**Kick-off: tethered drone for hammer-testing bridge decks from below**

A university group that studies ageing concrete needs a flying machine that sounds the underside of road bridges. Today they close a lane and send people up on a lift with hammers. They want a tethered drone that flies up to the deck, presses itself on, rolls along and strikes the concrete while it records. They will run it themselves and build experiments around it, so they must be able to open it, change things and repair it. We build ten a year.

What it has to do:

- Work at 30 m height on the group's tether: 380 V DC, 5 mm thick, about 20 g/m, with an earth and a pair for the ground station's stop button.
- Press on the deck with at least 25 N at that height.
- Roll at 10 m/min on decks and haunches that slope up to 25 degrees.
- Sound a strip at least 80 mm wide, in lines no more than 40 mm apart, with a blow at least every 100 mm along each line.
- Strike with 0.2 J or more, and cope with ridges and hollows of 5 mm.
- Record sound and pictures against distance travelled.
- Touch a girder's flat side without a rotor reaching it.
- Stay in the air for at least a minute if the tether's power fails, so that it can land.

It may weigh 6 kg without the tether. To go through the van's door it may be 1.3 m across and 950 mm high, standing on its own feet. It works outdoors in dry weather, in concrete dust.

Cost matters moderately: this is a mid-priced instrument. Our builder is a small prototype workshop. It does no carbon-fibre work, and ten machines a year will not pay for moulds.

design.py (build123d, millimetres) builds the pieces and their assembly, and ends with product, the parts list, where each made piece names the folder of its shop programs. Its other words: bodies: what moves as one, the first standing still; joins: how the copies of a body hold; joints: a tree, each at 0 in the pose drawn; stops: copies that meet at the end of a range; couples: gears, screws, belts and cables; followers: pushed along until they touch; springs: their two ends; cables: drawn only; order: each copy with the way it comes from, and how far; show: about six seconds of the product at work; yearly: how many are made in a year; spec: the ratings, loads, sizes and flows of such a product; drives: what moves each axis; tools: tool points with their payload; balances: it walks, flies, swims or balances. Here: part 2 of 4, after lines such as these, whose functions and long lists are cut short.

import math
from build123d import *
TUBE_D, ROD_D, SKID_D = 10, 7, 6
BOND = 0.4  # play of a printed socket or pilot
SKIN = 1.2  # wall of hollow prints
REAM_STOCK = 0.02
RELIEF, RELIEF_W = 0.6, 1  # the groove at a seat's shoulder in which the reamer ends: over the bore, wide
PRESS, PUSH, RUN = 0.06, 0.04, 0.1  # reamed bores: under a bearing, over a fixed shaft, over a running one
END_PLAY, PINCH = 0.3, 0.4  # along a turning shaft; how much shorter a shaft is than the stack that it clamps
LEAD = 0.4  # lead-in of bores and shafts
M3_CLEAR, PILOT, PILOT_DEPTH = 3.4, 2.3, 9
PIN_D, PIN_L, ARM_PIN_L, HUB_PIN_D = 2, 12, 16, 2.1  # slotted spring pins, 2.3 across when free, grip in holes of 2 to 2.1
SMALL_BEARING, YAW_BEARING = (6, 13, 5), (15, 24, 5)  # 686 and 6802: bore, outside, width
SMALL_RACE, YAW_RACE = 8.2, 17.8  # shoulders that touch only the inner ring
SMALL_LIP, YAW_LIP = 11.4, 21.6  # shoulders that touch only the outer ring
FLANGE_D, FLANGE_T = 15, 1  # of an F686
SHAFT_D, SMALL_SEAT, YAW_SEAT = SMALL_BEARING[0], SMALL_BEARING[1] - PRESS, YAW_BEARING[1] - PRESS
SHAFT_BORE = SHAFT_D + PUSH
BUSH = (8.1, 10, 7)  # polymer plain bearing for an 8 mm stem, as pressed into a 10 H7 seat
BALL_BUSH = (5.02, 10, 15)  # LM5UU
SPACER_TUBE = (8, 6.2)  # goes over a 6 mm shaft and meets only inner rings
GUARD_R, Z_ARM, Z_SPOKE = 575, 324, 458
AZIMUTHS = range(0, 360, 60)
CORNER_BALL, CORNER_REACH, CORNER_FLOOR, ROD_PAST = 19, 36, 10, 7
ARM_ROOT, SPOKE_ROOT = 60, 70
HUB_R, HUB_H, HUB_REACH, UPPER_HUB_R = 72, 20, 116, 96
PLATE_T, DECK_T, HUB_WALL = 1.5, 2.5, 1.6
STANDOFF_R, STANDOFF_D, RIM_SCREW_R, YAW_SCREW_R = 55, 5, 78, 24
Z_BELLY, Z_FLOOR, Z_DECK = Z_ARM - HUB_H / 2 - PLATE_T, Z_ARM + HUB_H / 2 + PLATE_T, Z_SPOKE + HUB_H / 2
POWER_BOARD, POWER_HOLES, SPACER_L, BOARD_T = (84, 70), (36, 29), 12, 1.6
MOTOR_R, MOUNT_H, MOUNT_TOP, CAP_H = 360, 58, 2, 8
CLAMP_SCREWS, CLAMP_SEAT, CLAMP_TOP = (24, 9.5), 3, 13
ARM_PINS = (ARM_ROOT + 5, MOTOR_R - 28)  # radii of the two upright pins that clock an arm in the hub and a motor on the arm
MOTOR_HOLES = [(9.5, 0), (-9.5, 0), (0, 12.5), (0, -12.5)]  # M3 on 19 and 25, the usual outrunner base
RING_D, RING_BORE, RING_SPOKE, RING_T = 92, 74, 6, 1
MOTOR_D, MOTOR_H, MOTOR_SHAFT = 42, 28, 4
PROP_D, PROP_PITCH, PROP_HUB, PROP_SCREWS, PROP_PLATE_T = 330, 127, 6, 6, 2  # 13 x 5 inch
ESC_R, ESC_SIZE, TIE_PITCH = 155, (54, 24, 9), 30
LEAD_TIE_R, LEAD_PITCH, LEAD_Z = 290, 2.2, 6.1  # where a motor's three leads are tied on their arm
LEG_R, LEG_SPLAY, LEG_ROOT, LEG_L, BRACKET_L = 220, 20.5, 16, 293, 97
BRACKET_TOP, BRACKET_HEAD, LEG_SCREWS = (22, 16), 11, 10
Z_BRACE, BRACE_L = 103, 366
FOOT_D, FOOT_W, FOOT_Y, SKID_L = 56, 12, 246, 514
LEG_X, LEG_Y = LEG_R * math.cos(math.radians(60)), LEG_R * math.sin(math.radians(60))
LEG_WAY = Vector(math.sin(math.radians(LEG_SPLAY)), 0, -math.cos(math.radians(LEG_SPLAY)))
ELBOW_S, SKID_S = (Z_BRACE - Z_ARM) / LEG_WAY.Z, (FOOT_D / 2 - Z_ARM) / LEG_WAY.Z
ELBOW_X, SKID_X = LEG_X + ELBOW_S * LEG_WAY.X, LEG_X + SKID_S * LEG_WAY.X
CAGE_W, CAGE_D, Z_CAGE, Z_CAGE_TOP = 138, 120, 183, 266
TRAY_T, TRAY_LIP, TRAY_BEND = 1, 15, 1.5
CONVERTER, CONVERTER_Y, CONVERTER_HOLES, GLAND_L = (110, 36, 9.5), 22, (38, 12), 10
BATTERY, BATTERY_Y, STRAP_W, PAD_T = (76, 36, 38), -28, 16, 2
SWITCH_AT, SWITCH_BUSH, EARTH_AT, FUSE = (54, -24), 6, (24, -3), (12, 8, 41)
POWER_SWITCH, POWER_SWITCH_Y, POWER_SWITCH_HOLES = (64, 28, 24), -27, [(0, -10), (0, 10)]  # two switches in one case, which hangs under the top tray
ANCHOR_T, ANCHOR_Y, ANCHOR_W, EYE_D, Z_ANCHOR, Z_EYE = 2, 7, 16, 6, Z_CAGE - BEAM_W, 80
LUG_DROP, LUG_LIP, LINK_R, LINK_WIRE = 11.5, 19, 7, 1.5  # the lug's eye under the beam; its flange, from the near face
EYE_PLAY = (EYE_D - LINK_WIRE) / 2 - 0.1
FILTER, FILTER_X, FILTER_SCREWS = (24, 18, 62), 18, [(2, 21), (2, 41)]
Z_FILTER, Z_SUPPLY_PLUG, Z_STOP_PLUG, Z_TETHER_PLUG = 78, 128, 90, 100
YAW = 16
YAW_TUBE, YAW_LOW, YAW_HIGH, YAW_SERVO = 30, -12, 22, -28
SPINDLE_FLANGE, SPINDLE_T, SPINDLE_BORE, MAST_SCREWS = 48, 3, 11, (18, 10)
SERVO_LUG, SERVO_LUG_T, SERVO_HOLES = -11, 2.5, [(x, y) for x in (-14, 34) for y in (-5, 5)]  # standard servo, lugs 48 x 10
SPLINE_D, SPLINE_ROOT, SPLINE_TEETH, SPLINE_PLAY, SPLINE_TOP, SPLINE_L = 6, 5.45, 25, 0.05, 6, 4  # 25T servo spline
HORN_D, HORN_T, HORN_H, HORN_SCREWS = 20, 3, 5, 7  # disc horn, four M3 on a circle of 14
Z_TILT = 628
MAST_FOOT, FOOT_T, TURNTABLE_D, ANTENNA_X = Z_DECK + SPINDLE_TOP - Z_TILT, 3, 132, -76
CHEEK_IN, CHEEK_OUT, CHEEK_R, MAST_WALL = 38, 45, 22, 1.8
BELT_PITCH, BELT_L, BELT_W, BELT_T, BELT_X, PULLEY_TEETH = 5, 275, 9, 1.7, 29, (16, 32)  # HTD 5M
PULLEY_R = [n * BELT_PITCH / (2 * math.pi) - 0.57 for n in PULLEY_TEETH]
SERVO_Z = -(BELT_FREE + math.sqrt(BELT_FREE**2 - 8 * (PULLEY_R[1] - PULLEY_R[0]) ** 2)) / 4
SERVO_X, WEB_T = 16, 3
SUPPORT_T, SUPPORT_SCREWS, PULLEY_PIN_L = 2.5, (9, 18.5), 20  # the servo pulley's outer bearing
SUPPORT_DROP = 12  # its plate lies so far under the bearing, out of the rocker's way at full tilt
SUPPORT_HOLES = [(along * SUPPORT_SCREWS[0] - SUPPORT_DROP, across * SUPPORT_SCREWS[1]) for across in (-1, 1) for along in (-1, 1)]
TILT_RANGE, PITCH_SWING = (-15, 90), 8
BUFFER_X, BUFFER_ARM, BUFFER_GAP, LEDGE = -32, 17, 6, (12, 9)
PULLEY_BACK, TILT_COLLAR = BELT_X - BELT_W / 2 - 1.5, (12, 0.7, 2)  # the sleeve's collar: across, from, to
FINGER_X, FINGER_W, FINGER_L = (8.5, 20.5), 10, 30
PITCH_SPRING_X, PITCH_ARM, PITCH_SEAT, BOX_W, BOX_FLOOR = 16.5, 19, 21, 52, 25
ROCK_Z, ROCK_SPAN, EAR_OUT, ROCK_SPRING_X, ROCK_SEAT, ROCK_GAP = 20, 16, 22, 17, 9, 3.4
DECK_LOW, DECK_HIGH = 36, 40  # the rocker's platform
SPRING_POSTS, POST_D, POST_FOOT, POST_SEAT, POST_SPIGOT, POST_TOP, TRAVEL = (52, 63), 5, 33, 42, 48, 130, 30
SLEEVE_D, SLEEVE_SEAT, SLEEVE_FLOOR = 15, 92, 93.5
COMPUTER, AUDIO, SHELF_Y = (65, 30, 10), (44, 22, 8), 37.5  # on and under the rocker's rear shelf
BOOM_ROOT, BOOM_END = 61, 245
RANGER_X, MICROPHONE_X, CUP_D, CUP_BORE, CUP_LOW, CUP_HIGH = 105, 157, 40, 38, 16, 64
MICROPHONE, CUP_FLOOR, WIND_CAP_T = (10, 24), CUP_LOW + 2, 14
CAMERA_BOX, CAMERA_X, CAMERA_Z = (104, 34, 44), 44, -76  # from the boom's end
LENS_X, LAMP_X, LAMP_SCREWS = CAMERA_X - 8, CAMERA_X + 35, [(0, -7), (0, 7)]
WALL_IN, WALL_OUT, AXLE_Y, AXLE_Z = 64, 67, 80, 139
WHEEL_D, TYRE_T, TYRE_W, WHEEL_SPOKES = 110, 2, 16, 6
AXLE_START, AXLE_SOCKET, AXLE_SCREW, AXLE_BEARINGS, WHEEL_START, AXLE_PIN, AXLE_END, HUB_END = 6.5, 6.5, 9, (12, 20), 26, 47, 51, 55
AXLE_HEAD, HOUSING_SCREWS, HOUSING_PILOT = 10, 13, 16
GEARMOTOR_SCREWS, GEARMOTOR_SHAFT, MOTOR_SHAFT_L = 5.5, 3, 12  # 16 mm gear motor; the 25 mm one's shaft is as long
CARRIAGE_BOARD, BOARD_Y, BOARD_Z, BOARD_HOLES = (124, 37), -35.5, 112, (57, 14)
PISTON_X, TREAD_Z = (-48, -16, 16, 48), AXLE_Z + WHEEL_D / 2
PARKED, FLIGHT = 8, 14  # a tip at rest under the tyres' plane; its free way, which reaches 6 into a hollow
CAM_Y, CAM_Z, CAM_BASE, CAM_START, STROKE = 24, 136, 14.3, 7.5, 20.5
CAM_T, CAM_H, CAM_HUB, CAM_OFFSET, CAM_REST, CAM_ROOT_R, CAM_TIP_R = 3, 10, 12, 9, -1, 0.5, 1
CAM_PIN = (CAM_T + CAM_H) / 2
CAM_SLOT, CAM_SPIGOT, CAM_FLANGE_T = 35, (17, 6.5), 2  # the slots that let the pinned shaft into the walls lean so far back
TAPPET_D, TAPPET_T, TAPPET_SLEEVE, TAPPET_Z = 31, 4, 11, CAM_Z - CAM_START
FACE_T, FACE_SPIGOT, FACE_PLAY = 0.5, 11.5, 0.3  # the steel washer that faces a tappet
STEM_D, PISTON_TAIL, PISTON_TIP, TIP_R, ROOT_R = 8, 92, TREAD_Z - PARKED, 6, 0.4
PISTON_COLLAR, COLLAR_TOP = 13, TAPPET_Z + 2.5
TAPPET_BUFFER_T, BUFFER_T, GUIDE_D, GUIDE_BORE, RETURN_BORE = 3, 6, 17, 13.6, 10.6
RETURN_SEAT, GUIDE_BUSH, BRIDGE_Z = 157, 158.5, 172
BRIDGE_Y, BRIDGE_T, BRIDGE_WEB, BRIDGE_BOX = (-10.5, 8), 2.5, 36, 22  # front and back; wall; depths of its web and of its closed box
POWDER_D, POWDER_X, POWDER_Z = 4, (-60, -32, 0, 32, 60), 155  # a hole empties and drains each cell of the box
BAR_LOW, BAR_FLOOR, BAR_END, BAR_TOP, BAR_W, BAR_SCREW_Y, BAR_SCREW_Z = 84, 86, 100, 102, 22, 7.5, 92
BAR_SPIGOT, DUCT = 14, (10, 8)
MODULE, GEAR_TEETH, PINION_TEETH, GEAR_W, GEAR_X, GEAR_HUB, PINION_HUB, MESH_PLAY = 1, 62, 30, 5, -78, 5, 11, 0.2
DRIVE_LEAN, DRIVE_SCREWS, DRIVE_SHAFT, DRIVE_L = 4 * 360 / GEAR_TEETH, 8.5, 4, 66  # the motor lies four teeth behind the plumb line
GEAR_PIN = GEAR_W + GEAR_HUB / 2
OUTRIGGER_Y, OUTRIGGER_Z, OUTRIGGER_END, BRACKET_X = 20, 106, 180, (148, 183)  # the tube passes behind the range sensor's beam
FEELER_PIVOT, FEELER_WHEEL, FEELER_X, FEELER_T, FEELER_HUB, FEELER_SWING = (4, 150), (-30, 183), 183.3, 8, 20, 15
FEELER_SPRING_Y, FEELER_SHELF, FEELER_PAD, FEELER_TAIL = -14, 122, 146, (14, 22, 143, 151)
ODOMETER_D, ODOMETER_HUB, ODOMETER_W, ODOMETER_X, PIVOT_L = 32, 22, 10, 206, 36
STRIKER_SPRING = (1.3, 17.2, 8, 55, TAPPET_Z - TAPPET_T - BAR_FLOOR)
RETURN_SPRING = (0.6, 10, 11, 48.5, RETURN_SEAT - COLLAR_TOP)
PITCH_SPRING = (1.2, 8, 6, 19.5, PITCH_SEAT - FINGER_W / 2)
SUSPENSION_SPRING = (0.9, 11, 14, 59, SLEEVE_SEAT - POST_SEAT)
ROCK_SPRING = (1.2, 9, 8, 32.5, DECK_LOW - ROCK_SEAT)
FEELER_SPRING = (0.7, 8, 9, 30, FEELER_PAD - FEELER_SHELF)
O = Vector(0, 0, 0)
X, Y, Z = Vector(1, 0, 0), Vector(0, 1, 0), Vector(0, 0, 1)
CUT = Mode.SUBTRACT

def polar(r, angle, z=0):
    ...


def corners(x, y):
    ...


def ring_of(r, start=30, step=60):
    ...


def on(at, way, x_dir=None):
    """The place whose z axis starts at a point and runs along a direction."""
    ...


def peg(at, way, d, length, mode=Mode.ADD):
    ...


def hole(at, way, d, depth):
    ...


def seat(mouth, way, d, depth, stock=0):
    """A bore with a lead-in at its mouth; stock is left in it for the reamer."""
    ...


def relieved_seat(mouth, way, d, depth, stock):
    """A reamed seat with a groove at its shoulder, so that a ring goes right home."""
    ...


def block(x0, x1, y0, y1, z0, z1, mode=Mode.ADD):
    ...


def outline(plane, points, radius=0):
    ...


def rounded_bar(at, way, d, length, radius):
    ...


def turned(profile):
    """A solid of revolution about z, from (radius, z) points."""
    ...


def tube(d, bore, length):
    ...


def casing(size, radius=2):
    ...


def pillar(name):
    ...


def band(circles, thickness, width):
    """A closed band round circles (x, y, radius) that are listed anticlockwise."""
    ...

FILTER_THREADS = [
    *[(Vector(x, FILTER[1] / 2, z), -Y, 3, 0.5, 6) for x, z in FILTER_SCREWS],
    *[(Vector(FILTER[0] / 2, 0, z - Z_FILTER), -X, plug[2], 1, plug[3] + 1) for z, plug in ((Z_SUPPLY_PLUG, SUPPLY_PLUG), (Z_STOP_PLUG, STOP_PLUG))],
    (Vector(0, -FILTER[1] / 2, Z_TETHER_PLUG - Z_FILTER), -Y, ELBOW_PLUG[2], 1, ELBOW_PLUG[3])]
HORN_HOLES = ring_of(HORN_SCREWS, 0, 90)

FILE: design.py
def make_mast(stock=REAM_STOCK):
    floor, r, web = MAST_FOOT + FOOT_T, CHEEK_R, SERVO_X + SERVO_LUG + SERVO_LUG_T
    outer, skin, top = SMALL_BEARING[1], CHEEK_OUT - 2.5, -46
    ledge, (wide, deep) = BUFFER_GAP + 3, LEDGE
    with BuildPart() as mast:
        with BuildSketch(Plane.XY.offset(MAST_FOOT)):
            Circle(TURNTABLE_D / 2)
            SlotCenterPoint((ANTENNA_X + 10, 0), (ANTENNA_X, 0), 14)
            Circle((YAW_BEARING[0] + BOND) / 2, mode=CUT)
            with Locations(*corners(*MAST_SCREWS)):
                Circle(M3_CLEAR / 2, mode=CUT)
            with Locations((0, -43), (0, 43)):
                Circle(12, mode=CUT)
            with Locations(*corners(30, 38)):
                Circle(11, mode=CUT)
        extrude(amount=FOOT_T)
        with BuildSketch(Plane.XY.offset(MAST_FOOT)):  # thinned outside the tower
            Circle(TURNTABLE_D / 2 - 2)
            Rectangle(2 * CHEEK_OUT, 2 * r + 6, mode=CUT)
            Rectangle(TURNTABLE_D, 14, mode=CUT)
        extrude(amount=FOOT_T / 2, mode=CUT)
        with Locations((0, 0, floor)):
            add(tube(TURNTABLE_D, TURNTABLE_D - 2.4, 5))
        # a pad in the left cheek carries the ledges of both tilt buffers
        near, far = BUFFER_ARM - wide / 2, BUFFER_ARM + wide / 2
        first, second = [[tuple(Vector(side * y, -z).rotate(Axis.Z, end))[:2] for y, z in ((ledge + deep, near), (ledge + deep, far), (ledge, far), (ledge, near))] for side, end in zip((-1, 1), TILT_RANGE)]
        extrude(outline(Plane.YZ.offset(-CHEEK_OUT), first[:3] + second[2::-1]), CHEEK_OUT - CHEEK_IN - FLANGE_T, dir=X)
        for ledge_corners in (first, second[::-1]):
            extrude(outline(Plane.YZ.offset(-skin), ledge_corners), skin + BUFFER_X + 5, dir=X)
        for side in (-1, 1):
            with BuildSketch(Plane.YZ.offset(side * skin)):
                Circle(r)
                Rectangle(2 * r, -floor, align=(Align.CENTER, Align.MAX))
                with Locations((0, SERVO_Z - 10)):
                    RectangleRounded(30, 62, 4, mode=CUT)
            extrude(amount=side * (CHEEK_OUT - skin))
            peg(X * side * (CHEEK_IN + FLANGE_T), X * side, outer + 6, CHEEK_OUT - CHEEK_IN - FLANGE_T)
            seat(X * side * (CHEEK_IN + FLANGE_T), X * side, SMALL_SEAT, CHEEK_OUT, stock)
            with BuildSketch(Plane.XZ.offset(side * (r - MAST_WALL))):
                Polygon((-skin, floor), (skin, floor), (skin, -24), (36.5, -30), (36.5, top), (-36.5, top), (-36.5, -30), (-skin, -24), align=None)
                with Locations(*[(x, z) for x in (-26, -2, 26) for z in (-68, -108)]):
                    SlotOverall(28, 12, rotation=90, mode=CUT)
            extrude(amount=side * MAST_WALL)
        for z, y in SUPPORT_HOLES:
            peg((CHEEK_OUT, y, SERVO_Z + z), -X, 6.6, PILOT_DEPTH)
            hole((CHEEK_OUT, y, SERVO_Z + z), -X, PILOT, PILOT_DEPTH)
        block(web, web + WEB_T, -r + 1, r - 1, floor + 8, top)
        block(web, web + WEB_T, -10.4, 10.4, SERVO_Z - 31, SERVO_Z + 11, CUT)
        with BuildSketch(Plane.YZ.offset(web)):  # slots that tension the belt
            with Locations(*[(y, SERVO_Z - x) for x, y in SERVO_HOLES]):
                SlotOverall(5.4, M3_CLEAR, rotation=90)
        extrude(amount=WEB_T, mode=CUT)
    return mast.part


def toothed_wheel(index, x):
    """An HTD 5M pulley with its flanges, about the x axis."""
    r, width = PULLEY_R[index], BELT_W + 1
    with BuildPart() as wheel:
        with BuildSketch(Plane.YZ.offset(x)):
            Circle(r)
            with PolarLocations(r, PULLEY_TEETH[index]):
                SlotOverall(4.3, 3.1, mode=CUT)
        extrude(amount=width / 2, both=True)
        for side in (-1, 1):
            peg(X * (x + side * width / 2), X * side, 2 * r + 4, 1)
    return wheel.part


HORN_X = SERVO_X + SPLINE_TOP - SPLINE_L
PULLEY_FACE = BELT_X + BELT_W / 2 + 2.5
PULLEY_SOCKET = PULLEY_FACE - (HORN_X + HORN_H + 3.4)  # down to the room of the horn's screw


def make_servo_pulley(stock=REAM_STOCK):
    """The support's pin slides into its bore and meets no floor, so that nothing presses on the servo."""
    with BuildPart() as pulley:
        add(toothed_wheel(0, BELT_X))
        peg(X * PULLEY_FACE, -X, HORN_D + 1, 2)
        hole(X * HORN_X, X, 6.5, PULLEY_FACE - PULLEY_SOCKET - HORN_X)
        seat(X * PULLEY_FACE, -X, SHAFT_BORE, PULLEY_SOCKET, stock)
        for y, z in HORN_HOLES:
            hole((HORN_X, y, z), X, M3_CLEAR, 20)
    return pulley.part


def make_pulley_support(stock=REAM_STOCK):
    """Bridges the right cheek's window and takes the belt's pull off the servo; its slots follow the belt's tension."""
    _, outer, width = SMALL_BEARING
    along, across = SUPPORT_SCREWS
    with BuildPart() as support:
        with BuildSketch():
            with Locations((-SUPPORT_DROP, 0)):
                RectangleRounded(2 * along + 10, 2 * across + 7, 3)
            with Locations(*SUPPORT_HOLES):
                SlotOverall(5.4, M3_CLEAR, mode=CUT)
        extrude(amount=SUPPORT_T)
        peg(Z * SUPPORT_T, -Z, outer + 5, width + 1.5)
        hole(Z * SUPPORT_T, -Z, SMALL_LIP, width + 1.5)
        relieved_seat(Z * SUPPORT_T, -Z, SMALL_SEAT, width, stock)
    return support.part


def make_tilt_pulley(stock=REAM_STOCK):
    """Its box holds the two pitch springs; the notch in the floor stops the finger."""
    near, far, half, low = FINGER_X[0], FINGER_X[1] + 0.5, BOX_W / 2, -FINGER_L - 1
    top = 6 - PITCH_ARM
    notch = [tuple(Vector(side * FINGER_W / 2, z).rotate(Axis.Z, side * PITCH_SWING))[:2] for side, z in ((-1, 2 - BOX_FLOOR), (-1, low - 2), (1, low - 2), (1, 2 - BOX_FLOOR))]
    with BuildPart() as pulley:
        add(toothed_wheel(1, BELT_X))
        for y, z in ring_of(14.5):
            hole((0, y, z), X, 11, CHEEK_IN)
        peg(X * PULLEY_BACK, X, 14, CHEEK_IN - PULLEY_BACK - 1)
        peg(X * PULLEY_BACK, X, SMALL_RACE, CHEEK_IN - PULLEY_BACK)
        block(near, far, -half, half, low, -BOX_FLOOR)
        extrude(outline(Plane.YZ.offset(near), notch), far - near, dir=X, mode=CUT)
        block(far, PULLEY_BACK + 1, -half, half, low, top)
        for side in (-1, 1):
            block(PITCH_SPRING_X - 4.5, far, side * PITCH_SEAT, side * half, -BOX_FLOOR, top)
            peg((PITCH_SPRING_X, side * PITCH_SEAT, -PITCH_ARM), Y * -side, 5, 1.5)
        seat(X * CHEEK_IN, -X, SHAFT_BORE, CHEEK_IN, stock)
    return pulley.part


TILT_SLEEVE_L = CHEEK_IN + PULLEY_BACK
TILT_SLEEVE_SKIN = [(SPACER_TUBE[0] / 2, 0), *[(d / 2, TILT_COLLAR[1]) for d in (SPACER_TUBE[0], TILT_COLLAR[0])], *[(d / 2, TILT_COLLAR[2]) for d in (TILT_COLLAR[0], SPACER_TUBE[0])],
                    (SPACER_TUBE[0] / 2, TILT_SLEEVE_L - 0.2), (SPACER_TUBE[0] / 2 - 0.2, TILT_SLEEVE_L)]
CROSS_ENDS = (TILT_COLLAR[2] + END_PLAY - CHEEK_IN, PULLEY_BACK - END_PLAY)


def make_tilt_sleeve():
    """Clamped with the pulley between the tilt bearings; the cross pitches on it."""
    return turned([(SPACER_TUBE[1] / 2, 0), *TILT_SLEEVE_SKIN, (SPACER_TUBE[1] / 2, TILT_SLEEVE_L)])


ROCK_SEATS = (SMALL_BEARING[2], SMALL_BEARING[2] + 0.5)  # the second bearing stops on the spacer, short of its shoulder


def make_tilt_cross(stock=REAM_STOCK):
    outer, (left, right) = SMALL_BEARING[1], CROSS_ENDS
    arm = BUFFER_GAP - 1
    with BuildPart() as cross:
        peg(X * left, X, 14, right - left)
        block(-22.5, 22.5, -6, 6, 0, ROCK_SEAT)
        block(-6, 6, -10, 10, 2, ROCK_Z)
        block(BUFFER_X - 3.5, BUFFER_X + 3.5, -arm, arm, -BUFFER_ARM - 4, 0)
        block(*FINGER_X, -FINGER_W / 2, FINGER_W / 2, -FINGER_L, 0)
        peg((0, -ROCK_SPAN, ROCK_Z), Y, outer + 5, 2 * ROCK_SPAN)
        for side, depth in zip((-1, 1), ROCK_SEATS):
            peg((side * ROCK_SPRING_X, 0, ROCK_SEAT), Z, 5, ROCK_Z - ROCK_SEAT)
            peg((PITCH_SPRING_X, side * FINGER_W / 2, -PITCH_ARM), Y * side, 5, 1.5)
            relieved_seat((0, side * ROCK_SPAN, ROCK_Z), Y * -side, SMALL_SEAT, depth, stock)
            hole((0, side * ROCK_SPAN, ROCK_Z), Y * -side, SMALL_LIP, depth + 4)
        hole((0, -ROCK_SPAN, ROCK_Z), Y, SPACER_TUBE[0] + 0.8, 2 * ROCK_SPAN)
        seat(X * left, X, SPACER_TUBE[0] + RUN, right - left, stock)
    return cross.part


def make_belt():
    return band([(0, 0, PULLEY_R[1]), (0, SERVO_Z, PULLEY_R[0])], BELT_T, BELT_W)


def make_antenna():
    return turned([(0, 0), (6, 0), (6, 22), (4.5, 26), (4, 88), (2.5, 92), (0, 92)])


# ---------------------------------------------------------------- rocker and booms

def make_rocker(stock=REAM_STOCK):
    px, py = SPRING_POSTS
    edge, rib = px + 14, 2.4
    with BuildPart() as rocker:
        with BuildSketch(Plane.XY.offset(DECK_LOW)) as platform:
            Rectangle(2 * edge, 2 * EAR_OUT)
            with Locations((-px, 0), (px, 0)):
                SlotCenterToCenter(2 * py, 17, rotation=90)
            with Locations((0, 34)):
                RectangleRounded(56, 34, 4)
            with Locations((0, SHELF_Y)):
                RectangleRounded(28, 10, 4, mode=CUT)
            with Locations((-34, 0), (34, 0)):
                RectangleRounded(13, 26, 4, mode=CUT)
        extrude(amount=DECK_HIGH - DECK_LOW)
        for side in (-1, 1):
            block(-edge, edge, side * (EAR_OUT - rib), side * EAR_OUT, DECK_HIGH, DECK_HIGH + 10)
            extrude(outline(Plane.YZ.offset(side * (px + 4.5)), [(9 - py, DECK_HIGH), (py - 9, DECK_HIGH), (py - 9, DECK_HIGH + 4), (EAR_OUT, DECK_HIGH + 12), (-EAR_OUT, DECK_HIGH + 12), (9 - py, DECK_HIGH + 4)]), rib, dir=X * side)
            with BuildSketch(Plane.XZ.offset(-side * (ROCK_SPAN + 1))):
                with Locations((0, ROCK_Z)):
                    Circle(14)
                    Rectangle(28, DECK_LOW - ROCK_Z, align=(Align.CENTER, Align.MIN))
            extrude(amount=-side * (EAR_OUT - ROCK_SPAN - 1))
            peg((0, side * ROCK_SPAN, ROCK_Z), Y * side, SMALL_RACE, 1)
            seat((0, side * EAR_OUT, ROCK_Z), Y * -side, SHAFT_BORE, EAR_OUT - ROCK_SPAN, stock)
            peg((side * ROCK_SPRING_X, 0, DECK_LOW), -Z, 5, DECK_LOW - ROCK_Z - ROCK_GAP)
            extrude(outline(Plane.YZ.offset(side * (BOOM_ROOT - 2)), [(-7, 0), (7, 0), (16, DECK_LOW), (-16, DECK_LOW)]), edge - BOOM_ROOT + 2, dir=X * side)
            peg(X * side * (BOOM_ROOT - 2), X * side, TUBE_D + 6, 25)
            seat(X * side * (BOOM_ROOT + 23), X * -side, TUBE_D + BOND, 23)
        for x, y in corners(px, py):
            peg((x, y, POST_FOOT - 3), Z, SLEEVE_D, POST_SEAT - POST_FOOT + 3)
            peg((x, y, POST_SEAT), Z, 8.6, POST_SPIGOT - POST_SEAT)
            relieved_seat((x, y, POST_SPIGOT), -Z, POST_D + PUSH, POST_SPIGOT - POST_FOOT, stock)
            hole((x, y, POST_FOOT), -Z, M3_CLEAR, 3)
    return rocker.part


RANGER, RANGER_SEAT = (35, 21, 13), 8


def make_ranger_holder():
    with BuildPart() as holder:
        with Locations((0, 0, -20)):
            add(casing((RANGER[0] + 3.2, RANGER[1] + 3.2, 41), 3.5))
        fillet(holder.edges().group_by(Axis.Z)[0], 2)
        with Locations((0, 0, SKIN - 20)):
            add(casing((RANGER[0] + BOND, RANGER[1] + BOND, 40)), mode=CUT)
        block(-18, 18, -6.6, 6.6, -6.6, RANGER_SEAT)
        seat(X * (RANGER[0] / 2 + 1.6), -X, TUBE_D + BOND, 40)
        hole(Z * -20, Z, 5, SKIN)  # drain
        hole((0, 10, RANGER_SEAT + 5), Y, 5, 5)  # lead
    return holder.part


def make_ranger():
    with BuildPart() as ranger:
        add(casing(RANGER))
        for x in (-8, 8):
            hole((x, 0, RANGER[2]), -Z, 12, 1.5)
    return ranger.part


def make_microphone_cup():
    lump, d = 19, 23
    with BuildPart() as room:
        for side in (-1, 1):
            add(rounded_bar((side * lump, 0, -14.8), Z, d - 2.2, 29.6, 5))
        hole(X * -40, X, TUBE_D + 3, 80)
    with BuildPart() as cup:
        peg(Z * CUP_LOW, Z, CUP_D, CUP_HIGH - CUP_LOW)
        fillet(cup.edges().group_by(Axis.Z)[-1], 0.4)
        for side in (-1, 1):
            add(rounded_bar((side * lump, 0, -16), Z, d, 36, 6))
        peg(X * (-lump - 13), X, TUBE_D + 4, 2 * lump + 26)
        block(-lump, lump, -9, -7.5, -8, CUP_LOW)
        add(room.part, mode=CUT)
        seat(X * (lump + 13), -X, TUBE_D + BOND, 80)
        hole(Z * CUP_FLOOR, Z, CUP_BORE, CUP_HIGH)
        hole(Z * CUP_LOW, Z, 7, 2)
        for side in (-1, 1):
            hole((side * lump, 7.5, -7), Y, 4, 5)  # powder escape
    return cup.part


def make_camera_frame():
    length, depth, height = CAMERA_BOX
    with BuildPart() as frame:
        with Locations((CAMERA_X, 0, CAMERA_Z)):
            add(casing(CAMERA_BOX, 4))
        fillet(frame.edges().group_by(Axis.Z)[0], 2)
        with Locations((CAMERA_X, 0, CAMERA_Z + 2.5)):
            add(casing((length - 2 * SKIN, depth - 2 * SKIN, height), 2.5), mode=CUT)
        with BuildSketch(Plane.XZ):
            with Locations((CAMERA_X + 6, CAMERA_Z + height - 9)):
                SlotOverall(66, 9)
            with Locations((CAMERA_X - 14, CAMERA_Z + 17), (CAMERA_X + 27, CAMERA_Z + 17)):
                RectangleRounded(28, 16, 5)
        extrude(amount=depth, both=True, mode=CUT)
        add(rounded_bar(X * -40, X, 15, 47, 1.5))
        near = CAMERA_X - length / 2
        block(near, near + 3, -6.5, 6.5, CAMERA_Z + 2, 0)
        extrude(outline(Plane.XZ, [(near + 3, CAMERA_Z + 2), (near + 7, CAMERA_Z + 2), (near + 13, 0), (near + 3, 0)]), 1, both=True)
        seat(X * -40, X, TUBE_D + BOND, 40)
        hole((LENS_X, 0, CAMERA_Z), Z, 6.35 + BOND, 3)  # 1/4-20 camera screw
        for x, y in LAMP_SCREWS:
            hole((LAMP_X + x, y, CAMERA_Z), Z, M3_CLEAR, 3)
    return frame.part


def make_camera():
    with BuildPart() as camera:
        add(casing((54, 28, 34), 4))
        peg(Z * 34, Z, 22, 9)
        hole(Z * 43, -Z, 16, 1.5)
        hole(O, Z, 6.35, 6.5)
    return camera.part


def make_lamp():
    with BuildPart() as lamp:
        add(casing((26, 26, 36), 4))
        hole(Z * 36, -Z, 20, 2)
        for x, y in LAMP_SCREWS:
            hole((x, y, 0), Z, 3, 7)
    return lamp.part


# ---------------------------------------------------------------- carriage

SLOT_WAY, SLOT_ACROSS = Z.rotate(Axis.X, -CAM_SLOT), Y.rotate(Axis.X, -CAM_SLOT)
DRIVE_WAY = (-Z).rotate(Axis.X, DRIVE_LEAN)
DRIVE_AT = Vector(-WALL_IN, CAM_Y, CAM_Z) + DRIVE_WAY * (MODULE * (GEAR_TEETH + PINION_TEETH) / 2 + MESH_PLAY)


def make_carriage_frame(stock=REAM_STOCK):
    px, py = SPRING_POSTS
    skirt, wall = POST_SEAT + TRAVEL, WALL_OUT - WALL_IN
    half = [(68, BAR_LOW - 2), (AXLE_Y + 14, 122), (AXLE_Y + 14, 171), (78, 171), (70, 159), (44, 159), (12, BRIDGE_Z)]
    with BuildPart() as frame:
        for side in (-1, 1):
            inside = Plane.YZ.offset(side * WALL_IN)
            extrude(outline(inside, half + [(-y, z) for y, z in half[::-1]], 4), wall, dir=X * side)
            for window in ([(-58, 117), (-16, 117), (-16, 162), (-42, 151), (-58, 151)], [(-9, 108), (6, 108), (6, 160), (-9, 160)], [(44, 110), (58, 110), (58, 151), (44, 151)],
                           [(-58, 89), (-16, 89), (-16, 101), (-58, 101)]):
                extrude(outline(inside, window, 4), wall, dir=X * side, mode=CUT)
            # seat of a cam housing, which bridges the slot
            axis = Vector(side * WALL_OUT, CAM_Y, CAM_Z)
            for k in (-1, 1):
                peg(axis + SLOT_ACROSS * k * HOUSING_SCREWS, X * -side, 7, PILOT_DEPTH)
                hole(axis + SLOT_ACROSS * k * HOUSING_SCREWS, X * -side, PILOT, PILOT_DEPTH)
            seat(axis, X * -side, CAM_SPIGOT[0] + BOND, wall)
            with Locations(on(axis, X * -side, SLOT_WAY)):
                block(0, 40, -SHAFT_D / 2 - BOND, SHAFT_D / 2 + BOND, 0, wall, CUT)
            # ledges for the spring bar, and the shelf of the board
            for end in (-1, 1):
                block(side * (WALL_IN - 1), side * WALL_IN, end * 6, end * BAR_W / 2, BAR_END, BAR_TOP)
            block(side * 20, side * WALL_IN, -py, -17, BOARD_Z - 7, BOARD_Z - 5.4)
            for end in (-1, 1):
                hole((side * WALL_IN, end * BAR_SCREW_Y, BAR_SCREW_Z), X * side, M3_CLEAR, wall)
                with BuildSketch(Plane.XZ.offset(-end * py)):
                    with Locations((side * (WALL_IN + 20) / 2, 107)):
                        Rectangle(WALL_IN - 20, 42)
                    with Locations((side * 34, 95)):
                        RectangleRounded(11, 13, 3, mode=CUT)
                extrude(amount=0.9, both=True)
                with Locations(on((side * WALL_IN, end * AXLE_Y, AXLE_Z), X * side, Z)):
                    peg(O, Z, HOUSING_PILOT, wall + 1)
                    hole(O, Z, 6 + BOND, wall + 1)
                    for k in (-1, 1):
                        hole(Y * k * GEARMOTOR_SCREWS, Z, 2 + BOND, wall + 1)
                        peg((k * HOUSING_SCREWS, 0, wall - PILOT_DEPTH), Z, 7, PILOT_DEPTH)
                        hole((k * HOUSING_SCREWS, 0, wall), -Z, PILOT, PILOT_DEPTH)
        for end in (-1, 1):
            for z in (86, 123):
                block(-20, 20, end * py - 1.5, end * py + 1.5, z, z + 5)
        for x, y in corners(px, py):
            peg((x, y, skirt), Z, SLEEVE_D, POST_TOP - skirt)
            hole((x, y, skirt), Z, POST_D + 2, POST_TOP)
            hole((x, y, skirt), Z, SUSPENSION_SPRING[1] + 1, SLEEVE_SEAT - skirt)
            seat((x, y, POST_TOP), -Z, BALL_BUSH[1] + BOND, POST_TOP - SLEEVE_FLOOR)
        for x, y in corners(*BOARD_HOLES):
            peg((x, y + BOARD_Y, BOARD_Z), -Z, 7, PILOT_DEPTH)
            hole((x, y + BOARD_Y, BOARD_Z), -Z, PILOT, PILOT_DEPTH)
        # bridge with the pistons' guides: a box on a deep web, since the striker springs always stand on it
        front, back = BRIDGE_Y
        web, under, low = front + BRIDGE_T, BRIDGE_Z - BRIDGE_T, BRIDGE_Z - BRIDGE_BOX
        block(-WALL_IN, WALL_IN, front, back, under, BRIDGE_Z)
        block(-WALL_IN, WALL_IN, front, web, BRIDGE_Z - BRIDGE_WEB, BRIDGE_Z)
        extrude(outline(Plane.YZ, [(web, low), (back, under), (back, BRIDGE_Z), (web, low + BRIDGE_T)]), WALL_IN, both=True)
        for x in POWDER_X:
            hole((x, front, POWDER_Z), Y, POWDER_D, BRIDGE_T)
        for x in PISTON_X:
            peg((x, 0, TAPPET_Z + TAPPET_BUFFER_T), Z, GUIDE_D, BRIDGE_Z - TAPPET_Z - TAPPET_BUFFER_T)
            seat((x, 0, TAPPET_Z + TAPPET_BUFFER_T), Z, GUIDE_BORE, COLLAR_TOP + FLIGHT + BUFFER_T - TAPPET_Z - TAPPET_BUFFER_T)
            hole((x, 0, TAPPET_Z), Z, RETURN_BORE, RETURN_SEAT - TAPPET_Z)
            hole((x, 0, TAPPET_Z), Z, STEM_D + 0.8, BRIDGE_Z)
            seat((x, 0, BRIDGE_Z), -Z, BUSH[1] + RELIEF, BRIDGE_Z - GUIDE_BUSH - BUSH[2])
            relieved_seat((x, 0, GUIDE_BUSH + BUSH[2]), -Z, BUSH[1], BUSH[2], stock)
        with Locations(on(DRIVE_AT, -X, -DRIVE_WAY)):
            hole(O, Z, 7 + BOND, wall)
            for k in (-1, 1):
                hole(Y * k * DRIVE_SCREWS, Z, M3_CLEAR, wall)
        peg((WALL_OUT, OUTRIGGER_Y, OUTRIGGER_Z), X, TUBE_D + 5, 20)
        seat((WALL_OUT + 20, OUTRIGGER_Y, OUTRIGGER_Z), -X, TUBE_D + BOND, 20)
    return frame.part


def make_cam_housing(stock=REAM_STOCK):
    width, (spigot, depth) = SMALL_BEARING[2], CAM_SPIGOT
    with BuildPart() as housing:
        with BuildSketch():
            Circle(spigot / 2 + 2)
            SlotCenterToCenter(2 * HOUSING_SCREWS, 8)
            Circle(SMALL_SEAT / 2 + LEAD, mode=CUT)
            with Locations((-HOUSING_SCREWS, 0), (HOUSING_SCREWS, 0)):
                Circle(M3_CLEAR / 2, mode=CUT)
        extrude(amount=CAM_FLANGE_T)
        peg(O, -Z, spigot, depth)
        hole(O, -Z, SMALL_LIP, depth)
        relieved_seat(O, -Z, SMALL_SEAT, width, stock)
    return housing.part


def make_spring_bar(stock=REAM_STOCK):
    """A trough that seats the striker springs and guides the tappets; the motors' leads cross it in a duct between the middle two."""
    half, edge, (wide, high) = WALL_IN, BAR_W / 2, DUCT
    with BuildPart() as bar:
        block(-half, half, -edge, edge, BAR_LOW, BAR_FLOOR)
        block(-wide / 2 - SKIN, wide / 2 + SKIN, -edge, edge, BAR_FLOOR, BAR_FLOOR + high + SKIN)
        for side in (-1, 1):
            block(-half, half, side * (edge - 1.5), side * edge, BAR_FLOOR, BAR_END)
            block(side * (half - PILOT_DEPTH - 1), side * half, -edge, edge, BAR_FLOOR, BAR_END)
            for end in (-1, 1):
                hole((side * half, end * BAR_SCREW_Y, BAR_SCREW_Z), X * -side, PILOT, PILOT_DEPTH - 1)
        block(-wide / 2, wide / 2, -edge, edge, BAR_FLOOR, BAR_FLOOR + high, CUT)
        for x in PISTON_X:
            hole((x, 0, BAR_FLOOR), Z, STRIKER_SPRING[1] + 1, BAR_TOP)
            peg((x, 0, BAR_FLOOR), Z, BAR_SPIGOT, BAR_TOP - BAR_FLOOR)
            seat((x, 0, BAR_TOP), -Z, TAPPET_SLEEVE + 2 * RUN, BAR_TOP - BAR_LOW, stock)
            hole((x, 0, BAR_LOW), Z, TAPPET_SLEEVE + RELIEF, PISTON_TAIL - BAR_LOW)  # a short guide stays free as the bar sags under the springs
    return bar.part


def make_axle_housing(stock=REAM_STOCK):
    _, outer, width = SMALL_BEARING
    foot, (first, second) = WALL_OUT - WALL_IN, AXLE_BEARINGS
    with BuildPart() as housing:
        with BuildSketch(Plane.XY.offset(foot)):
            SlotCenterToCenter(2 * HOUSING_SCREWS, 8)
            with Locations((-HOUSING_SCREWS, 0), (HOUSING_SCREWS, 0)):
                Circle(M3_CLEAR / 2, mode=CUT)
        extrude(amount=3)
        peg(Z * foot, Z, 19.5, first - foot)
        peg(Z * first, Z, outer + 4, second + width - first)
        seat(Z * foot, Z, HOUSING_PILOT + BOND, first - foot - 2)
        relieved_seat(Z * (first - 2), Z, SMALL_SEAT, width + 2, stock)
        relieved_seat(Z * (second + width), -Z, SMALL_SEAT, width, stock)
        hole(O, Z, SMALL_LIP, second + width)
        hole(Z * AXLE_SCREW, Y, M3_CLEAR, HOUSING_PILOT)  # way in for the axle's set screw and its key
    return housing.part


AXLE_SKIN = [(AXLE_HEAD / 2, AXLE_START), (AXLE_HEAD / 2, AXLE_BEARINGS[0] - 0.5), (SMALL_RACE / 2, AXLE_BEARINGS[0] - 0.5), (SMALL_RACE / 2, AXLE_BEARINGS[0]),
             (SHAFT_D / 2, AXLE_BEARINGS[0]), (SHAFT_D / 2, AXLE_END - LEAD), (SHAFT_D / 2 - LEAD, AXLE_END)]
AXLE_BORE = GEARMOTOR_SHAFT + 0.03


def make_axle():
    with BuildPart() as axle:
        add(turned([(0, AXLE_START), *AXLE_SKIN, (0, AXLE_END)]))
        hole(Z * AXLE_START, Z, AXLE_BORE, AXLE_SOCKET)
        hole(Z * AXLE_SCREW, Y, 3, AXLE_HEAD)
        hole((-SHAFT_D, 0, AXLE_PIN), X, PIN_D, 2 * SHAFT_D)
    return axle.part


WHEEL_NOSE, WHEEL_HUB = AXLE_BEARINGS[1] + SMALL_BEARING[2] + END_PLAY, 14


def make_wheel(stock=REAM_STOCK):
    rim = WHEEL_D / 2 - TYRE_T
    with BuildPart() as wheel:
        with Locations((0, 0, WHEEL_START)):
            add(tube(2 * rim, 2 * (rim - SKIN), TYRE_W))
        with BuildSketch(Plane.XY.offset(WHEEL_START + TYRE_W / 2)):
            Circle(rim - 1)
            Circle(rim - 6, mode=CUT)
        extrude(amount=SKIN / 2, both=True)
        with PolarLocations(0, WHEEL_SPOKES, 30):
            block(4, rim - 1, -1.1, 1.1, WHEEL_START + 4, WHEEL_START + TYRE_W - 4)
        add(rounded_bar(Z * WHEEL_START, Z, WHEEL_HUB, HUB_END - WHEEL_START, 2))
        peg(Z * WHEEL_NOSE, Z, SMALL_RACE, 1)
        seat(Z * WHEEL_NOSE, Z, SHAFT_BORE, HUB_END, stock)
        hole((-WHEEL_HUB, 0, AXLE_PIN), X, HUB_PIN_D - stock, 2 * WHEEL_HUB)
    return wheel.part


def gearmotor_case(d, length, boss, shaft, screws, thread):
    """Its face lies on z = 0; gearbox, motor and encoder follow toward -z."""
    with BuildPart() as case:
        peg(O, -Z, d, length * 0.4)
        peg(O, -Z, d - 0.6, length - 7)
        peg(Z * (7 - length), -Z, d, 7)
        peg(O, Z, boss, 2)
        hole(Z * 2, -Z, shaft + 0.05, 10)
        for k in (-1, 1):
            hole(Y * k * screws, -Z, thread, 4.5)
    return case.part


def gearmotor_shaft(d):
    with BuildPart() as shaft:
        peg(Z * -7.9, Z, d, MOTOR_SHAFT_L + 7.9)
        block(-d, d, d / 2 - 0.5, d, 4, MOTOR_SHAFT_L, CUT)
    return shaft.part


TIP_RISE = TIP_R - math.sqrt(TIP_R**2 - (STEM_D / 2) ** 2)


def make_piston():
    r = STEM_D / 2
    with BuildPart() as piston:
        with BuildSketch(Plane.XZ) as section:
            with BuildLine():
                Polyline((0, PISTON_TIP), (0, PISTON_TAIL), (r - LEAD, PISTON_TAIL), (r, PISTON_TAIL + LEAD), (r, TAPPET_Z), (PISTON_COLLAR / 2, TAPPET_Z),
                         (PISTON_COLLAR / 2, COLLAR_TOP), (r, COLLAR_TOP), (r, PISTON_TIP - TIP_RISE))
                RadiusArc((r, PISTON_TIP - TIP_RISE), (0, PISTON_TIP), -TIP_R)
            make_face()
            fillet([v for v in section.vertices() if v.X == r and v.Y in (TAPPET_Z, COLLAR_TOP)], ROOT_R)
        revolve(axis=Axis.Z)
    return piston.part


TAPPET_BORE, TAPPET_MOUTH = STEM_D + RUN, 0.6
TAPPET_SKIN = [(TAPPET_SLEEVE / 2 - LEAD, PISTON_TAIL), (TAPPET_SLEEVE / 2, PISTON_TAIL + LEAD), (TAPPET_SLEEVE / 2, TAPPET_Z - TAPPET_T - LEAD), (TAPPET_SLEEVE / 2 + LEAD, TAPPET_Z - TAPPET_T),
               (TAPPET_D / 2, TAPPET_Z - TAPPET_T)]
FACE_SEAT = [(FACE_SPIGOT / 2, TAPPET_Z), (FACE_SPIGOT / 2, TAPPET_Z - FACE_T), (TAPPET_D / 2, TAPPET_Z - FACE_T)]


def make_tappet():
    """Acetal, so that it is light and slides dry in its guide; a flush spigot centres its steel face."""
    r = TAPPET_BORE / 2
    return turned([(r, PISTON_TAIL), *TAPPET_SKIN, *FACE_SEAT[::-1], (r + TAPPET_MOUTH, TAPPET_Z), (r, TAPPET_Z - TAPPET_MOUTH)])


def make_tappet_face():
    """Hard strip, captive under the piston's collar; the cam slides on it in a dry film lubricant, turns it, and drops off its rim."""
    return tube(TAPPET_D, FACE_SPIGOT + FACE_PLAY, FACE_T)


def cam_outline():
    """An involute horn that turns clockwise and presses a tappet at +x down by the stroke, in less than a quarter turn."""
    flank = [Vector(CAM_BASE, -s).rotate(Axis.Z, math.degrees((s - CAM_START) / CAM_BASE)) for s in [(CAM_START + STROKE) * (0.15 + 0.85 * k / 6) for k in range(7)]]
    r = CAM_HUB / 2 + 1
    touch = lambda p, turn: polar(r, math.degrees(math.atan2(p.Y, p.X) + turn * math.acos(r / p.length)))
    with BuildSketch() as cam:
        with BuildLine():
            for k in (0, 2, 4):
                ThreePointArc(*flank[k:k + 3])
            Line(flank[-1], touch(flank[-1], 1))
            ThreePointArc(touch(flank[-1], 1), (-r, 0), touch(flank[0], -1))
            Line(touch(flank[0], -1), flank[0])
        make_face()
        fillet(cam.vertices().sort_by_distance(O)[-1], CAM_TIP_R)
    return cam.sketch

CAM_BORE = SHAFT_D + 0.02


def make_cam():
    with BuildPart() as cam:
        extrude(cam_outline(), CAM_T, dir=Z)
        peg(O, Z, CAM_HUB, CAM_H)
        fillet([e for e in cam.edges().filter_by_position(Axis.Z, CAM_T, CAM_T) if e.is_closed], CAM_ROOT_R)
        Hole(CAM_BORE / 2)
        hole((0, -CAM_HUB, CAM_PIN), Y, HUB_PIN_D, 2 * CAM_HUB)
    return cam.part


# Cross holes of the cam shaft: along it from the gear's end, and their angle
CAM_TURNS = [CAM_REST + 90 * k for k in (0, 2, 1, 3)]
CAM_X = [x + (CAM_OFFSET + CAM_T if x < 0 else -CAM_OFFSET) for x in PISTON_X]  # each horn passes its piston's guide on the side toward the middle
SHAFT_PINS = [(GEAR_PIN, 0)] + [(x - CAM_PIN - GEAR_X, turn) for x, turn in zip(CAM_X, CAM_TURNS)]


def make_cam_shaft():
    with BuildPart() as shaft:
        add(pillar("cam_shaft"))
        for z, turn in SHAFT_PINS:
            hole(polar(-SHAFT_D, turn, z), polar(1, turn), PIN_D, 2 * SHAFT_D)
    return shaft.part


BACKLASH = 0.1


def gear_outline(teeth):
    """Involute teeth of 20 degrees, one on +x."""
    pitch = MODULE * teeth / 2
    base, root, tip = pitch * math.cos(math.radians(20)), pitch - 1.25 * MODULE, pitch + MODULE
    involute = lambda r: math.tan(math.acos(min(base / r, 1))) - math.acos(min(base / r, 1))
    half = lambda r: math.degrees((math.pi * MODULE / 2 - BACKLASH) / (2 * pitch) + involute(pitch) - involute(r))
    with BuildSketch() as gear:
        with BuildLine():
            for k in range(teeth):
                a, b = 360 * k / teeth, 360 * (k + 1) / teeth
                ThreePointArc(*[polar(r, a - half(r)) for r in (root, pitch, tip)])
                Line(polar(tip, a - half(tip)), polar(tip, a + half(tip)))
                ThreePointArc(*[polar(r, a + half(r)) for r in (tip, pitch, root)])
                Line(polar(root, a + half(root)), polar(root, b - half(root)))
        make_face()
    return gear.sketch


GEAR_NOSE, PINION_BORE = -GEAR_X - WALL_OUT - END_PLAY, DRIVE_SHAFT + 0.03


def make_cam_gear():
    with BuildPart() as gear:
        extrude(gear_outline(GEAR_TEETH), GEAR_W, dir=Z)
        peg(O, Z, CAM_HUB, GEAR_W + GEAR_HUB)
        peg(O, Z, SMALL_RACE, GEAR_NOSE)
        Hole(CAM_BORE / 2)
        hole((-CAM_HUB, 0, GEAR_PIN), X, HUB_PIN_D, 2 * CAM_HUB)
    return gear.part


def make_pinion():
    with BuildPart() as pinion:
        extrude(gear_outline(PINION_TEETH), GEAR_W, dir=Z)
        peg(O, Z, PINION_HUB, GEAR_W + GEAR_HUB)
        Hole(PINION_BORE / 2)
        hole(Z * GEAR_PIN, Y, 3, PINION_HUB)
    return pinion.part


# ---------------------------------------------------------------- odometer

def make_odometer_bracket():
    (x0, x1), (py, pz), (t0, t1, low, high) = BRACKET_X, FEELER_PIVOT, FEELER_TAIL
    out = FEELER_X + FEELER_T
    swung = pz + (t1 - py) * math.sin(math.radians(FEELER_SWING)) + (high - pz) * math.cos(math.radians(FEELER_SWING))
    with BuildPart() as bracket:
        block(x0, x1, -7, SKIN - 7, OUTRIGGER_Z, pz + 5)
        extrude(outline(Plane.YZ.offset(x0), [(-7, OUTRIGGER_Z), (OUTRIGGER_Y, OUTRIGGER_Z), (OUTRIGGER_Y, OUTRIGGER_Z + 7), (0, pz + 5), (-7, pz + 5)]), SKIN, dir=X)
        extrude(outline(Plane.YZ.offset(x1), [(-7, OUTRIGGER_Z), (t1, OUTRIGGER_Z), (t1 + 2, low), (t1 + 2, swung + 3), (-7, swung + 3), (-7, FEELER_SHELF + 8), (-20, FEELER_SHELF), (-20, FEELER_SHELF - 4)]), 3, dir=-X)
        peg((x0, OUTRIGGER_Y, OUTRIGGER_Z), X, TUBE_D + 4, x1 - x0)
        peg((x1, py, pz), -X, 12, PIVOT_L - FEELER_HUB + 1)
        block(x1, out + 1, -20, -8, FEELER_SHELF - 4, FEELER_SHELF)
        peg((FEELER_X + FEELER_T / 2, FEELER_SPRING_Y, FEELER_SHELF), Z, 5.5, 3)
        block(x1, out, t0, t1 + 2, low - 3, low)
        block(x1, out, t0 + 4, t1 + 2, swung, swung + 3)
        seat((x0, OUTRIGGER_Y, OUTRIGGER_Z), X, TUBE_D + BOND, OUTRIGGER_END - x0)
        seat((x1, py, pz), -X, SHAFT_D + BOND, x1 - (FEELER_X + FEELER_HUB + END_PLAY - PIVOT_L))
    return bracket.part


ENCODER_D, ENCODER_L, ENCODER_SHAFT, ODOMETER_L = 16, 19, 4, 22


def make_feeler_arm(stock=REAM_STOCK):
    (py, pz), (wy, wz), (t0, t1, low, high) = FEELER_PIVOT, FEELER_WHEEL, FEELER_TAIL
    with BuildPart() as arm:
        with BuildSketch(Plane.YZ.offset(FEELER_X)):
            Polygon((-20, FEELER_PAD), (-8, FEELER_PAD), (py, low), (t1, low), (t1, high), (t0, high), (py + 2, pz + 6.5), (wy + 6, wz + 6), (wy - 6, wz - 6), (-20, FEELER_PAD + 8), align=None)
        extrude(amount=FEELER_T, dir=X)
        peg((FEELER_X, wy, wz), X, ENCODER_D + 4, ENCODER_L + 2)
        seat((FEELER_X, wy, wz), X, ENCODER_D + BOND, ENCODER_L)
        hole((FEELER_X, wy, wz), X, 6, ENCODER_L + 2)
        peg((FEELER_X, py, pz), X, 10.5, FEELER_HUB)
        seat((FEELER_X, py, pz), X, SHAFT_D + RUN, FEELER_HUB, stock)
        peg((FEELER_X + FEELER_T / 2, FEELER_SPRING_Y, FEELER_PAD), -Z, 4.5, 2)
        hole((FEELER_X + FEELER_T / 2, t0 + 4, low), Z, 4 + BOND, 2)
    return arm.part


def make_odometer_hub(stock=REAM_STOCK):
    with BuildPart() as hub:
        peg(O, Z, ODOMETER_HUB, ODOMETER_W)
        add(rounded_bar(Z * 4, Z, 17, ODOMETER_L - 4, 4))
        seat(O, Z, ENCODER_SHAFT + PUSH, ODOMETER_L, stock)
    return hub.part


def make_encoder_body():
    with BuildPart() as body:
        peg(O, Z, ENCODER_D, ENCODER_L)
        hole(Z * ENCODER_L, -Z, ENCODER_SHAFT + 0.05, 10)
        hole(Z * (ENCODER_L - 10), Z, 8.2, 3.2)
    return body.part


def make_encoder_shaft():
    with BuildPart() as shaft:
        peg(Z * (ENCODER_L - 9.9), Z, ENCODER_SHAFT, 26)
        peg(Z * (ENCODER_L - 9.9), Z, 8, 3)  # the magnet
    return shaft.part


# ---------------------------------------------------------------- standard parts

def round_bar(d, length, z=0):
    with BuildPart() as bar:
        peg(Z * z, Z, d, length)
    return bar.part


def cap_screw(d, length):
    head = {2: 3.8, 3: 5.5, 6.35: 11}[d]
    with BuildPart() as screw:
        peg(O, -Z, d, length)
        peg(O, Z, head, min(d, 3))
        with BuildSketch(Plane.XY.offset(min(d, 3))):
            RegularPolygon(head * 0.22, 6, major_radius=False)
        extrude(amount=-min(d, 3) / 2, mode=CUT)
    return screw.part


def button_screw(d, length):
    with BuildPart() as screw:
        add(turned([(0, -length), (d / 2, -length), (d / 2, 0), (0.95 * d, 0), (0.95 * d, 0.1 * d), (0.75 * d, 0.37 * d), (0.42 * d, 0.55 * d), (0, 0.55 * d)]))
        with BuildSketch(Plane.XY.offset(0.55 * d)):
            RegularPolygon(d * 0.32, 6, major_radius=False)
        extrude(amount=-0.35 * d, mode=CUT)
    return screw.part


def tapping_screw(length):
    with BuildPart() as screw:
        add(turned([(0, -length), (0.3, -length), (1.45, 2.3 - length), (1.45, 0), (2.75, 0), (2.75, 1.4), (1.8, 2.4), (0, 2.4)]))
        with PolarLocations(0, 2, 0, 180):
            block(-1.4, 1.4, -0.35, 0.35, 1.2, 2.4, CUT)
    return screw.part


def hex_nut(d, flats, height, collar=0):
    with BuildPart() as nut:
        with BuildSketch():
            RegularPolygon(flats / 2, 6, major_radius=False)
        extrude(amount=height)
        peg(O, Z, flats - 0.3, height + collar)
        Hole(d / 2)
    return nut.part


def make_flanged_ring():
    with BuildPart() as ring:
        peg(O, Z, SMALL_BEARING[1], SMALL_BEARING[2])
        peg(O, Z, FLANGE_D, FLANGE_T)
        Hole(SMALL_RACE / 2 + 0.05)
    return ring.part


def coil(spring):
    wire, outer, _, _, fitted = spring
    return tube(outer, outer - 2 * wire, fitted)


def make_striker_spring(): return coil(STRIKER_SPRING)
def make_return_spring(): return coil(RETURN_SPRING)
def make_pitch_spring(): return coil(PITCH_SPRING)
def make_suspension_spring(): return coil(SUSPENSION_SPRING)
def make_rock_spring(): return coil(ROCK_SPRING)
def make_feeler_spring(): return coil(FEELER_SPRING)


# ---------------------------------------------------------------- places

def up(points, z): return [Pos(x, y, z) for x, y in points]
def down(points, z): return [Pos(x, y, z) * FLIP for x, y in points]
def each(frames, *places): return [frame * place for frame in frames for place in places]


FLIP = Rot(180, 0, 0)
RAYS = [Rot(0, 0, a) for a in AZIMUTHS]
UPPER_CORNERS, LOWER_CORNERS = each(RAYS, Pos(GUARD_R, 0, Z_SPOKE)), each(RAYS, Pos(GUARD_R, 0, Z_ARM) * FLIP)
MOUNTS = each(RAYS, Pos(MOTOR_R, 0, Z_ARM))
MOTORS = each(MOUNTS, Pos(0, 0, MOUNT_H + RING_T))
PROPELLERS = each(MOTORS, Pos(0, 0, MOTOR_H) * Rot(0, 0, 90))
CONTROLLERS = each(RAYS, Pos(ESC_R, 0, Z_ARM))
HALF_TURN = Rot(0, 0, 180)
LEG_ARMS = (5, 4, 1, 2)  # front right, front left, rear right, rear left
LEG_TOPS = [Pos(polar(LEG_R, AZIMUTHS[k], Z_ARM)) for k in LEG_ARMS]
LEGS = [top * turn for top, turn in zip(LEG_TOPS, [Location(), HALF_TURN] * 2)]  # each splays toward its own +x
LEG_CAPS = [top * RAYS[k] for top, k in zip(LEG_TOPS, LEG_ARMS)]
Z_POWER_BOARD = Z_BELLY - SPACER_L
Z_CONVERTER = Z_CAGE + TRAY_T
Z_SINK = Z_CONVERTER + CONVERTER[2]
FUSE_AT = (-(BATTERY[0] + FUSE[0]) / 2, BATTERY_Y - BATTERY[1] / 2 + FUSE[1] / 2 + 0.5, Z_CONVERTER + 3)
Z_POWER_SWITCH = Z_CAGE_TOP - TRAY_T - POWER_SWITCH[2]
ANCHOR = on((0, ANCHOR_Y + ANCHOR_T, Z_EYE), -Y, X)
LINKS = [Pos(0, ANCHOR_Y + ANCHOR_T / 2, z - EYE_PLAY - LINK_R) for z in (Z_ANCHOR - LUG_DROP, Z_EYE)]
TETHER_GRIP = LINKS[1] * Pos(0, 0, -LINK_R + LINK_WIRE / 2 - 2.4)
INLET = Pos(FILTER_X, ANCHOR_Y - FILTER[1] / 2, Z_FILTER)
SUPPLY_END, STOP_END, TETHER_END = [INLET * on(at, way, -Z) for (at, *_), way in zip(FILTER_THREADS[2:], (X, X, -Y))]
XT30, XT60, XT90 = (28, 14, 6), (32, 16, 8), (42, 21, 10)
LOOM_PLUG = on(polar(UPPER_HUB_R * math.cos(math.radians(30)), 210, Z_DECK), polar(1, 210), Z)
DECK = Pos(0, 0, Z_DECK)
SPINDLE = DECK * Rot(0, 0, YAW)
YAW_CASE = DECK * Pos(0, 0, YAW_SERVO)
HEAD = Pos(0, 0, Z_TILT) * Rot(0, 0, YAW)
TILT_CASE = HEAD * on((SERVO_X, 0, SERVO_Z), X, -Z)
TILT_ENDS = [HEAD * on(X * side * CHEEK_IN, X * side) for side in (-1, 1)]
ROCK_ENDS = [HEAD * on((0, side * EAR_OUT, ROCK_Z), Y * side) for side in (-1, 1)]
BOOMS = [HEAD * HALF_TURN, HEAD]
CAMERA_FLOORS = each(BOOMS, Pos(BOOM_END, 0, CAMERA_Z))
POSTS = [HEAD * Pos(x, y, 0) for x, y in corners(*SPRING_POSTS)]
AXLES = [HEAD * on((side * WALL_IN, end * AXLE_Y, AXLE_Z), X * side, Z * -side * end) for side, end in corners(1, 1)]  # each set screw faces the near end of the carriage
PISTONS = [HEAD * Pos(x, 0, 0) for x in PISTON_X]
CAM_SHAFT = HEAD * on((GEAR_X, CAM_Y, CAM_Z), X, Z)
CAMS = [HEAD * on((x, CAM_Y, CAM_Z), -X, -Y) * Rot(0, 0, -turn) for x, turn in zip(CAM_X, CAM_TURNS)]
CAM_HOUSINGS = [HEAD * on((side * WALL_OUT, CAM_Y, CAM_Z), X * side, SLOT_ACROSS) for side in (-1, 1)]
CAM_BEARINGS = each(CAM_HOUSINGS, FLIP)
SUPPORT = HEAD * on((CHEEK_OUT, 0, SERVO_Z), X, Z)
DRIVE = HEAD * on(DRIVE_AT, -X, -DRIVE_WAY)
PINION_TURN = Rot(0, 0, 180 / PINION_TEETH)
PINION = DRIVE * PINION_TURN * Pos(0, 0, -GEAR_X - WALL_IN) * Rot(0, 180, 0)
FEELER = HEAD * on((FEELER_X + FEELER_HUB + END_PLAY, *FEELER_PIVOT), X)
ENCODER = HEAD * on((FEELER_X, *FEELER_WHEEL), X)
ODOMETER = HEAD * on((ODOMETER_X, *FEELER_WHEEL), X)
FEELER_MIDDLE = FEELER_X + FEELER_T / 2
SHAFT_ENDS, PLAIN_ENDS = [*each(TILT_ENDS, Pos(0, 0, SMALL_BEARING[2])), CAM_BEARINGS[1] * FLIP], [*ROCK_ENDS, FEELER]
HORN = TILT_CASE * Pos(0, 0, SPLINE_TOP - SPLINE_L)
SMALL_BEARINGS = [*each(ROCK_ENDS, Pos(0, 0, ROCK_SPAN - EAR_OUT) * FLIP), *CAM_BEARINGS, *each(AXLES, *[Pos(0, 0, z) for z in AXLE_BEARINGS]), SUPPORT * Pos(0, 0, SUPPORT_T) * FLIP]
YAW_BEARINGS = [DECK * Pos(0, 0, YAW_LOW), DECK * Pos(0, 0, YAW_HIGH) * FLIP]

AT = {
    # airframe and guard
    "Lower hub": [Pos(0, 0, Z_ARM)],
    "Upper hub": [Pos(0, 0, Z_SPOKE)],
    "Hub plate": [Pos(0, 0, Z_BELLY), Pos(0, 0, Z_FLOOR - PLATE_T)],
    "Deck": [DECK],
    "Standoff": up(ring_of(STANDOFF_R), Z_FLOOR),
    "Hub screw": down(ring_of(STANDOFF_R), Z_BELLY),
    "Deck screw": up(ring_of(STANDOFF_R), Z_DECK + DECK_T),
    "Rim screw": up(ring_of(RIM_SCREW_R) + ring_of(YAW_SCREW_R, 45, 90), Z_DECK + DECK_T),
    "Arm": each(RAYS, on((ARM_ROOT, 0, Z_ARM), X, Z)),
    "Arm pin": [ray * Pos(r, 0, Z_ARM - ARM_PIN_L / 2) for r in ARM_PINS for ray in RAYS],
    "Spoke": each(RAYS, on((SPOKE_ROOT, 0, Z_SPOKE), X)),
    "Guard corner": UPPER_CORNERS[:4] + LOWER_CORNERS[:4],
    "Front guard corner": UPPER_CORNERS[4:] + LOWER_CORNERS[4:],
    "Guard post": each(RAYS, Pos(GUARD_R, 0, Z_ARM + CORNER_FLOOR)),
    "Guard rod": each(UPPER_CORNERS + LOWER_CORNERS, on(polar(-ROD_PAST, 120), polar(1, 120))),
    # rotors
    "Motor mount": MOUNTS,
    "Mount cap": MOUNTS,
    "Mount screw": each(MOUNTS, *down(corners(*CLAMP_SCREWS), -CLAMP_SEAT)),
    "Motor ring": each(MOUNTS, Pos(0, 0, MOUNT_H)),
    "Rotor motor stator": MOTORS,
    "Rotor motor bell": each(MOTORS, Rot(0, 0, 90)),
    "Motor screw, thread lock": each(MOUNTS, *down(MOTOR_HOLES, MOUNT_H - MOUNT_TOP)),
    "Propeller CCW": PROPELLERS[0::2],
    "Propeller CW": PROPELLERS[1::2],
    "Propeller plate": each(PROPELLERS, Pos(0, 0, PROP_HUB)),
    "Propeller screw, thread lock": each(PROPELLERS, *up([(-PROP_SCREWS, 0), (PROP_SCREWS, 0)], PROP_HUB + PROP_PLATE_T)),
    "Speed controller": CONTROLLERS,
    "Cable tie": each(CONTROLLERS, *[on(X * side * TIE_PITCH / 2, X, Y) for side in (-1, 1)]),
    "Lead tie": each(RAYS, on((LEAD_TIE_R, 0, Z_ARM), X, Y)),
    # landing gear
    "Leg bracket": [LEGS[0], LEGS[3]],
    "Left leg bracket": [LEG_TOPS[1], LEG_TOPS[2] * HALF_TURN],
    "Leg cap": LEG_CAPS,
    "Leg screw": each(LEG_CAPS, *up([(0, -LEG_SCREWS), (0, LEG_SCREWS)], CLAMP_SEAT)),
    "Leg": each(LEGS, on(LEG_WAY * LEG_ROOT, LEG_WAY)),
    "Leg elbow": each(LEGS, Pos(LEG_WAY * ELBOW_S)),
    "Skid tee": each(LEGS, Pos(LEG_WAY * SKID_S) * Rot(0, -LEG_SPLAY, 0)),
    "Brace": [on((-BRACE_L / 2, end * LEG_Y, Z_BRACE), X) for end in (-1, 1)],
    "Lashing eye": [Pos(0, end * LEG_Y, Z_BRACE) for end in (-1, 1)],
    "Skid": [on((side * SKID_X, -SKID_L / 2, FOOT_D / 2), Y) for side in (1, -1)],
    "Foot": [on((side * SKID_X, end * FOOT_Y - FOOT_W / 2, FOOT_D / 2), Y) for end in (-1, 1) for side in (1, -1)],
    # supply and avionics
    "Board spacer": up(corners(*POWER_HOLES), Z_POWER_BOARD),
    "Power board": [Pos(0, 0, Z_POWER_BOARD) * FLIP],
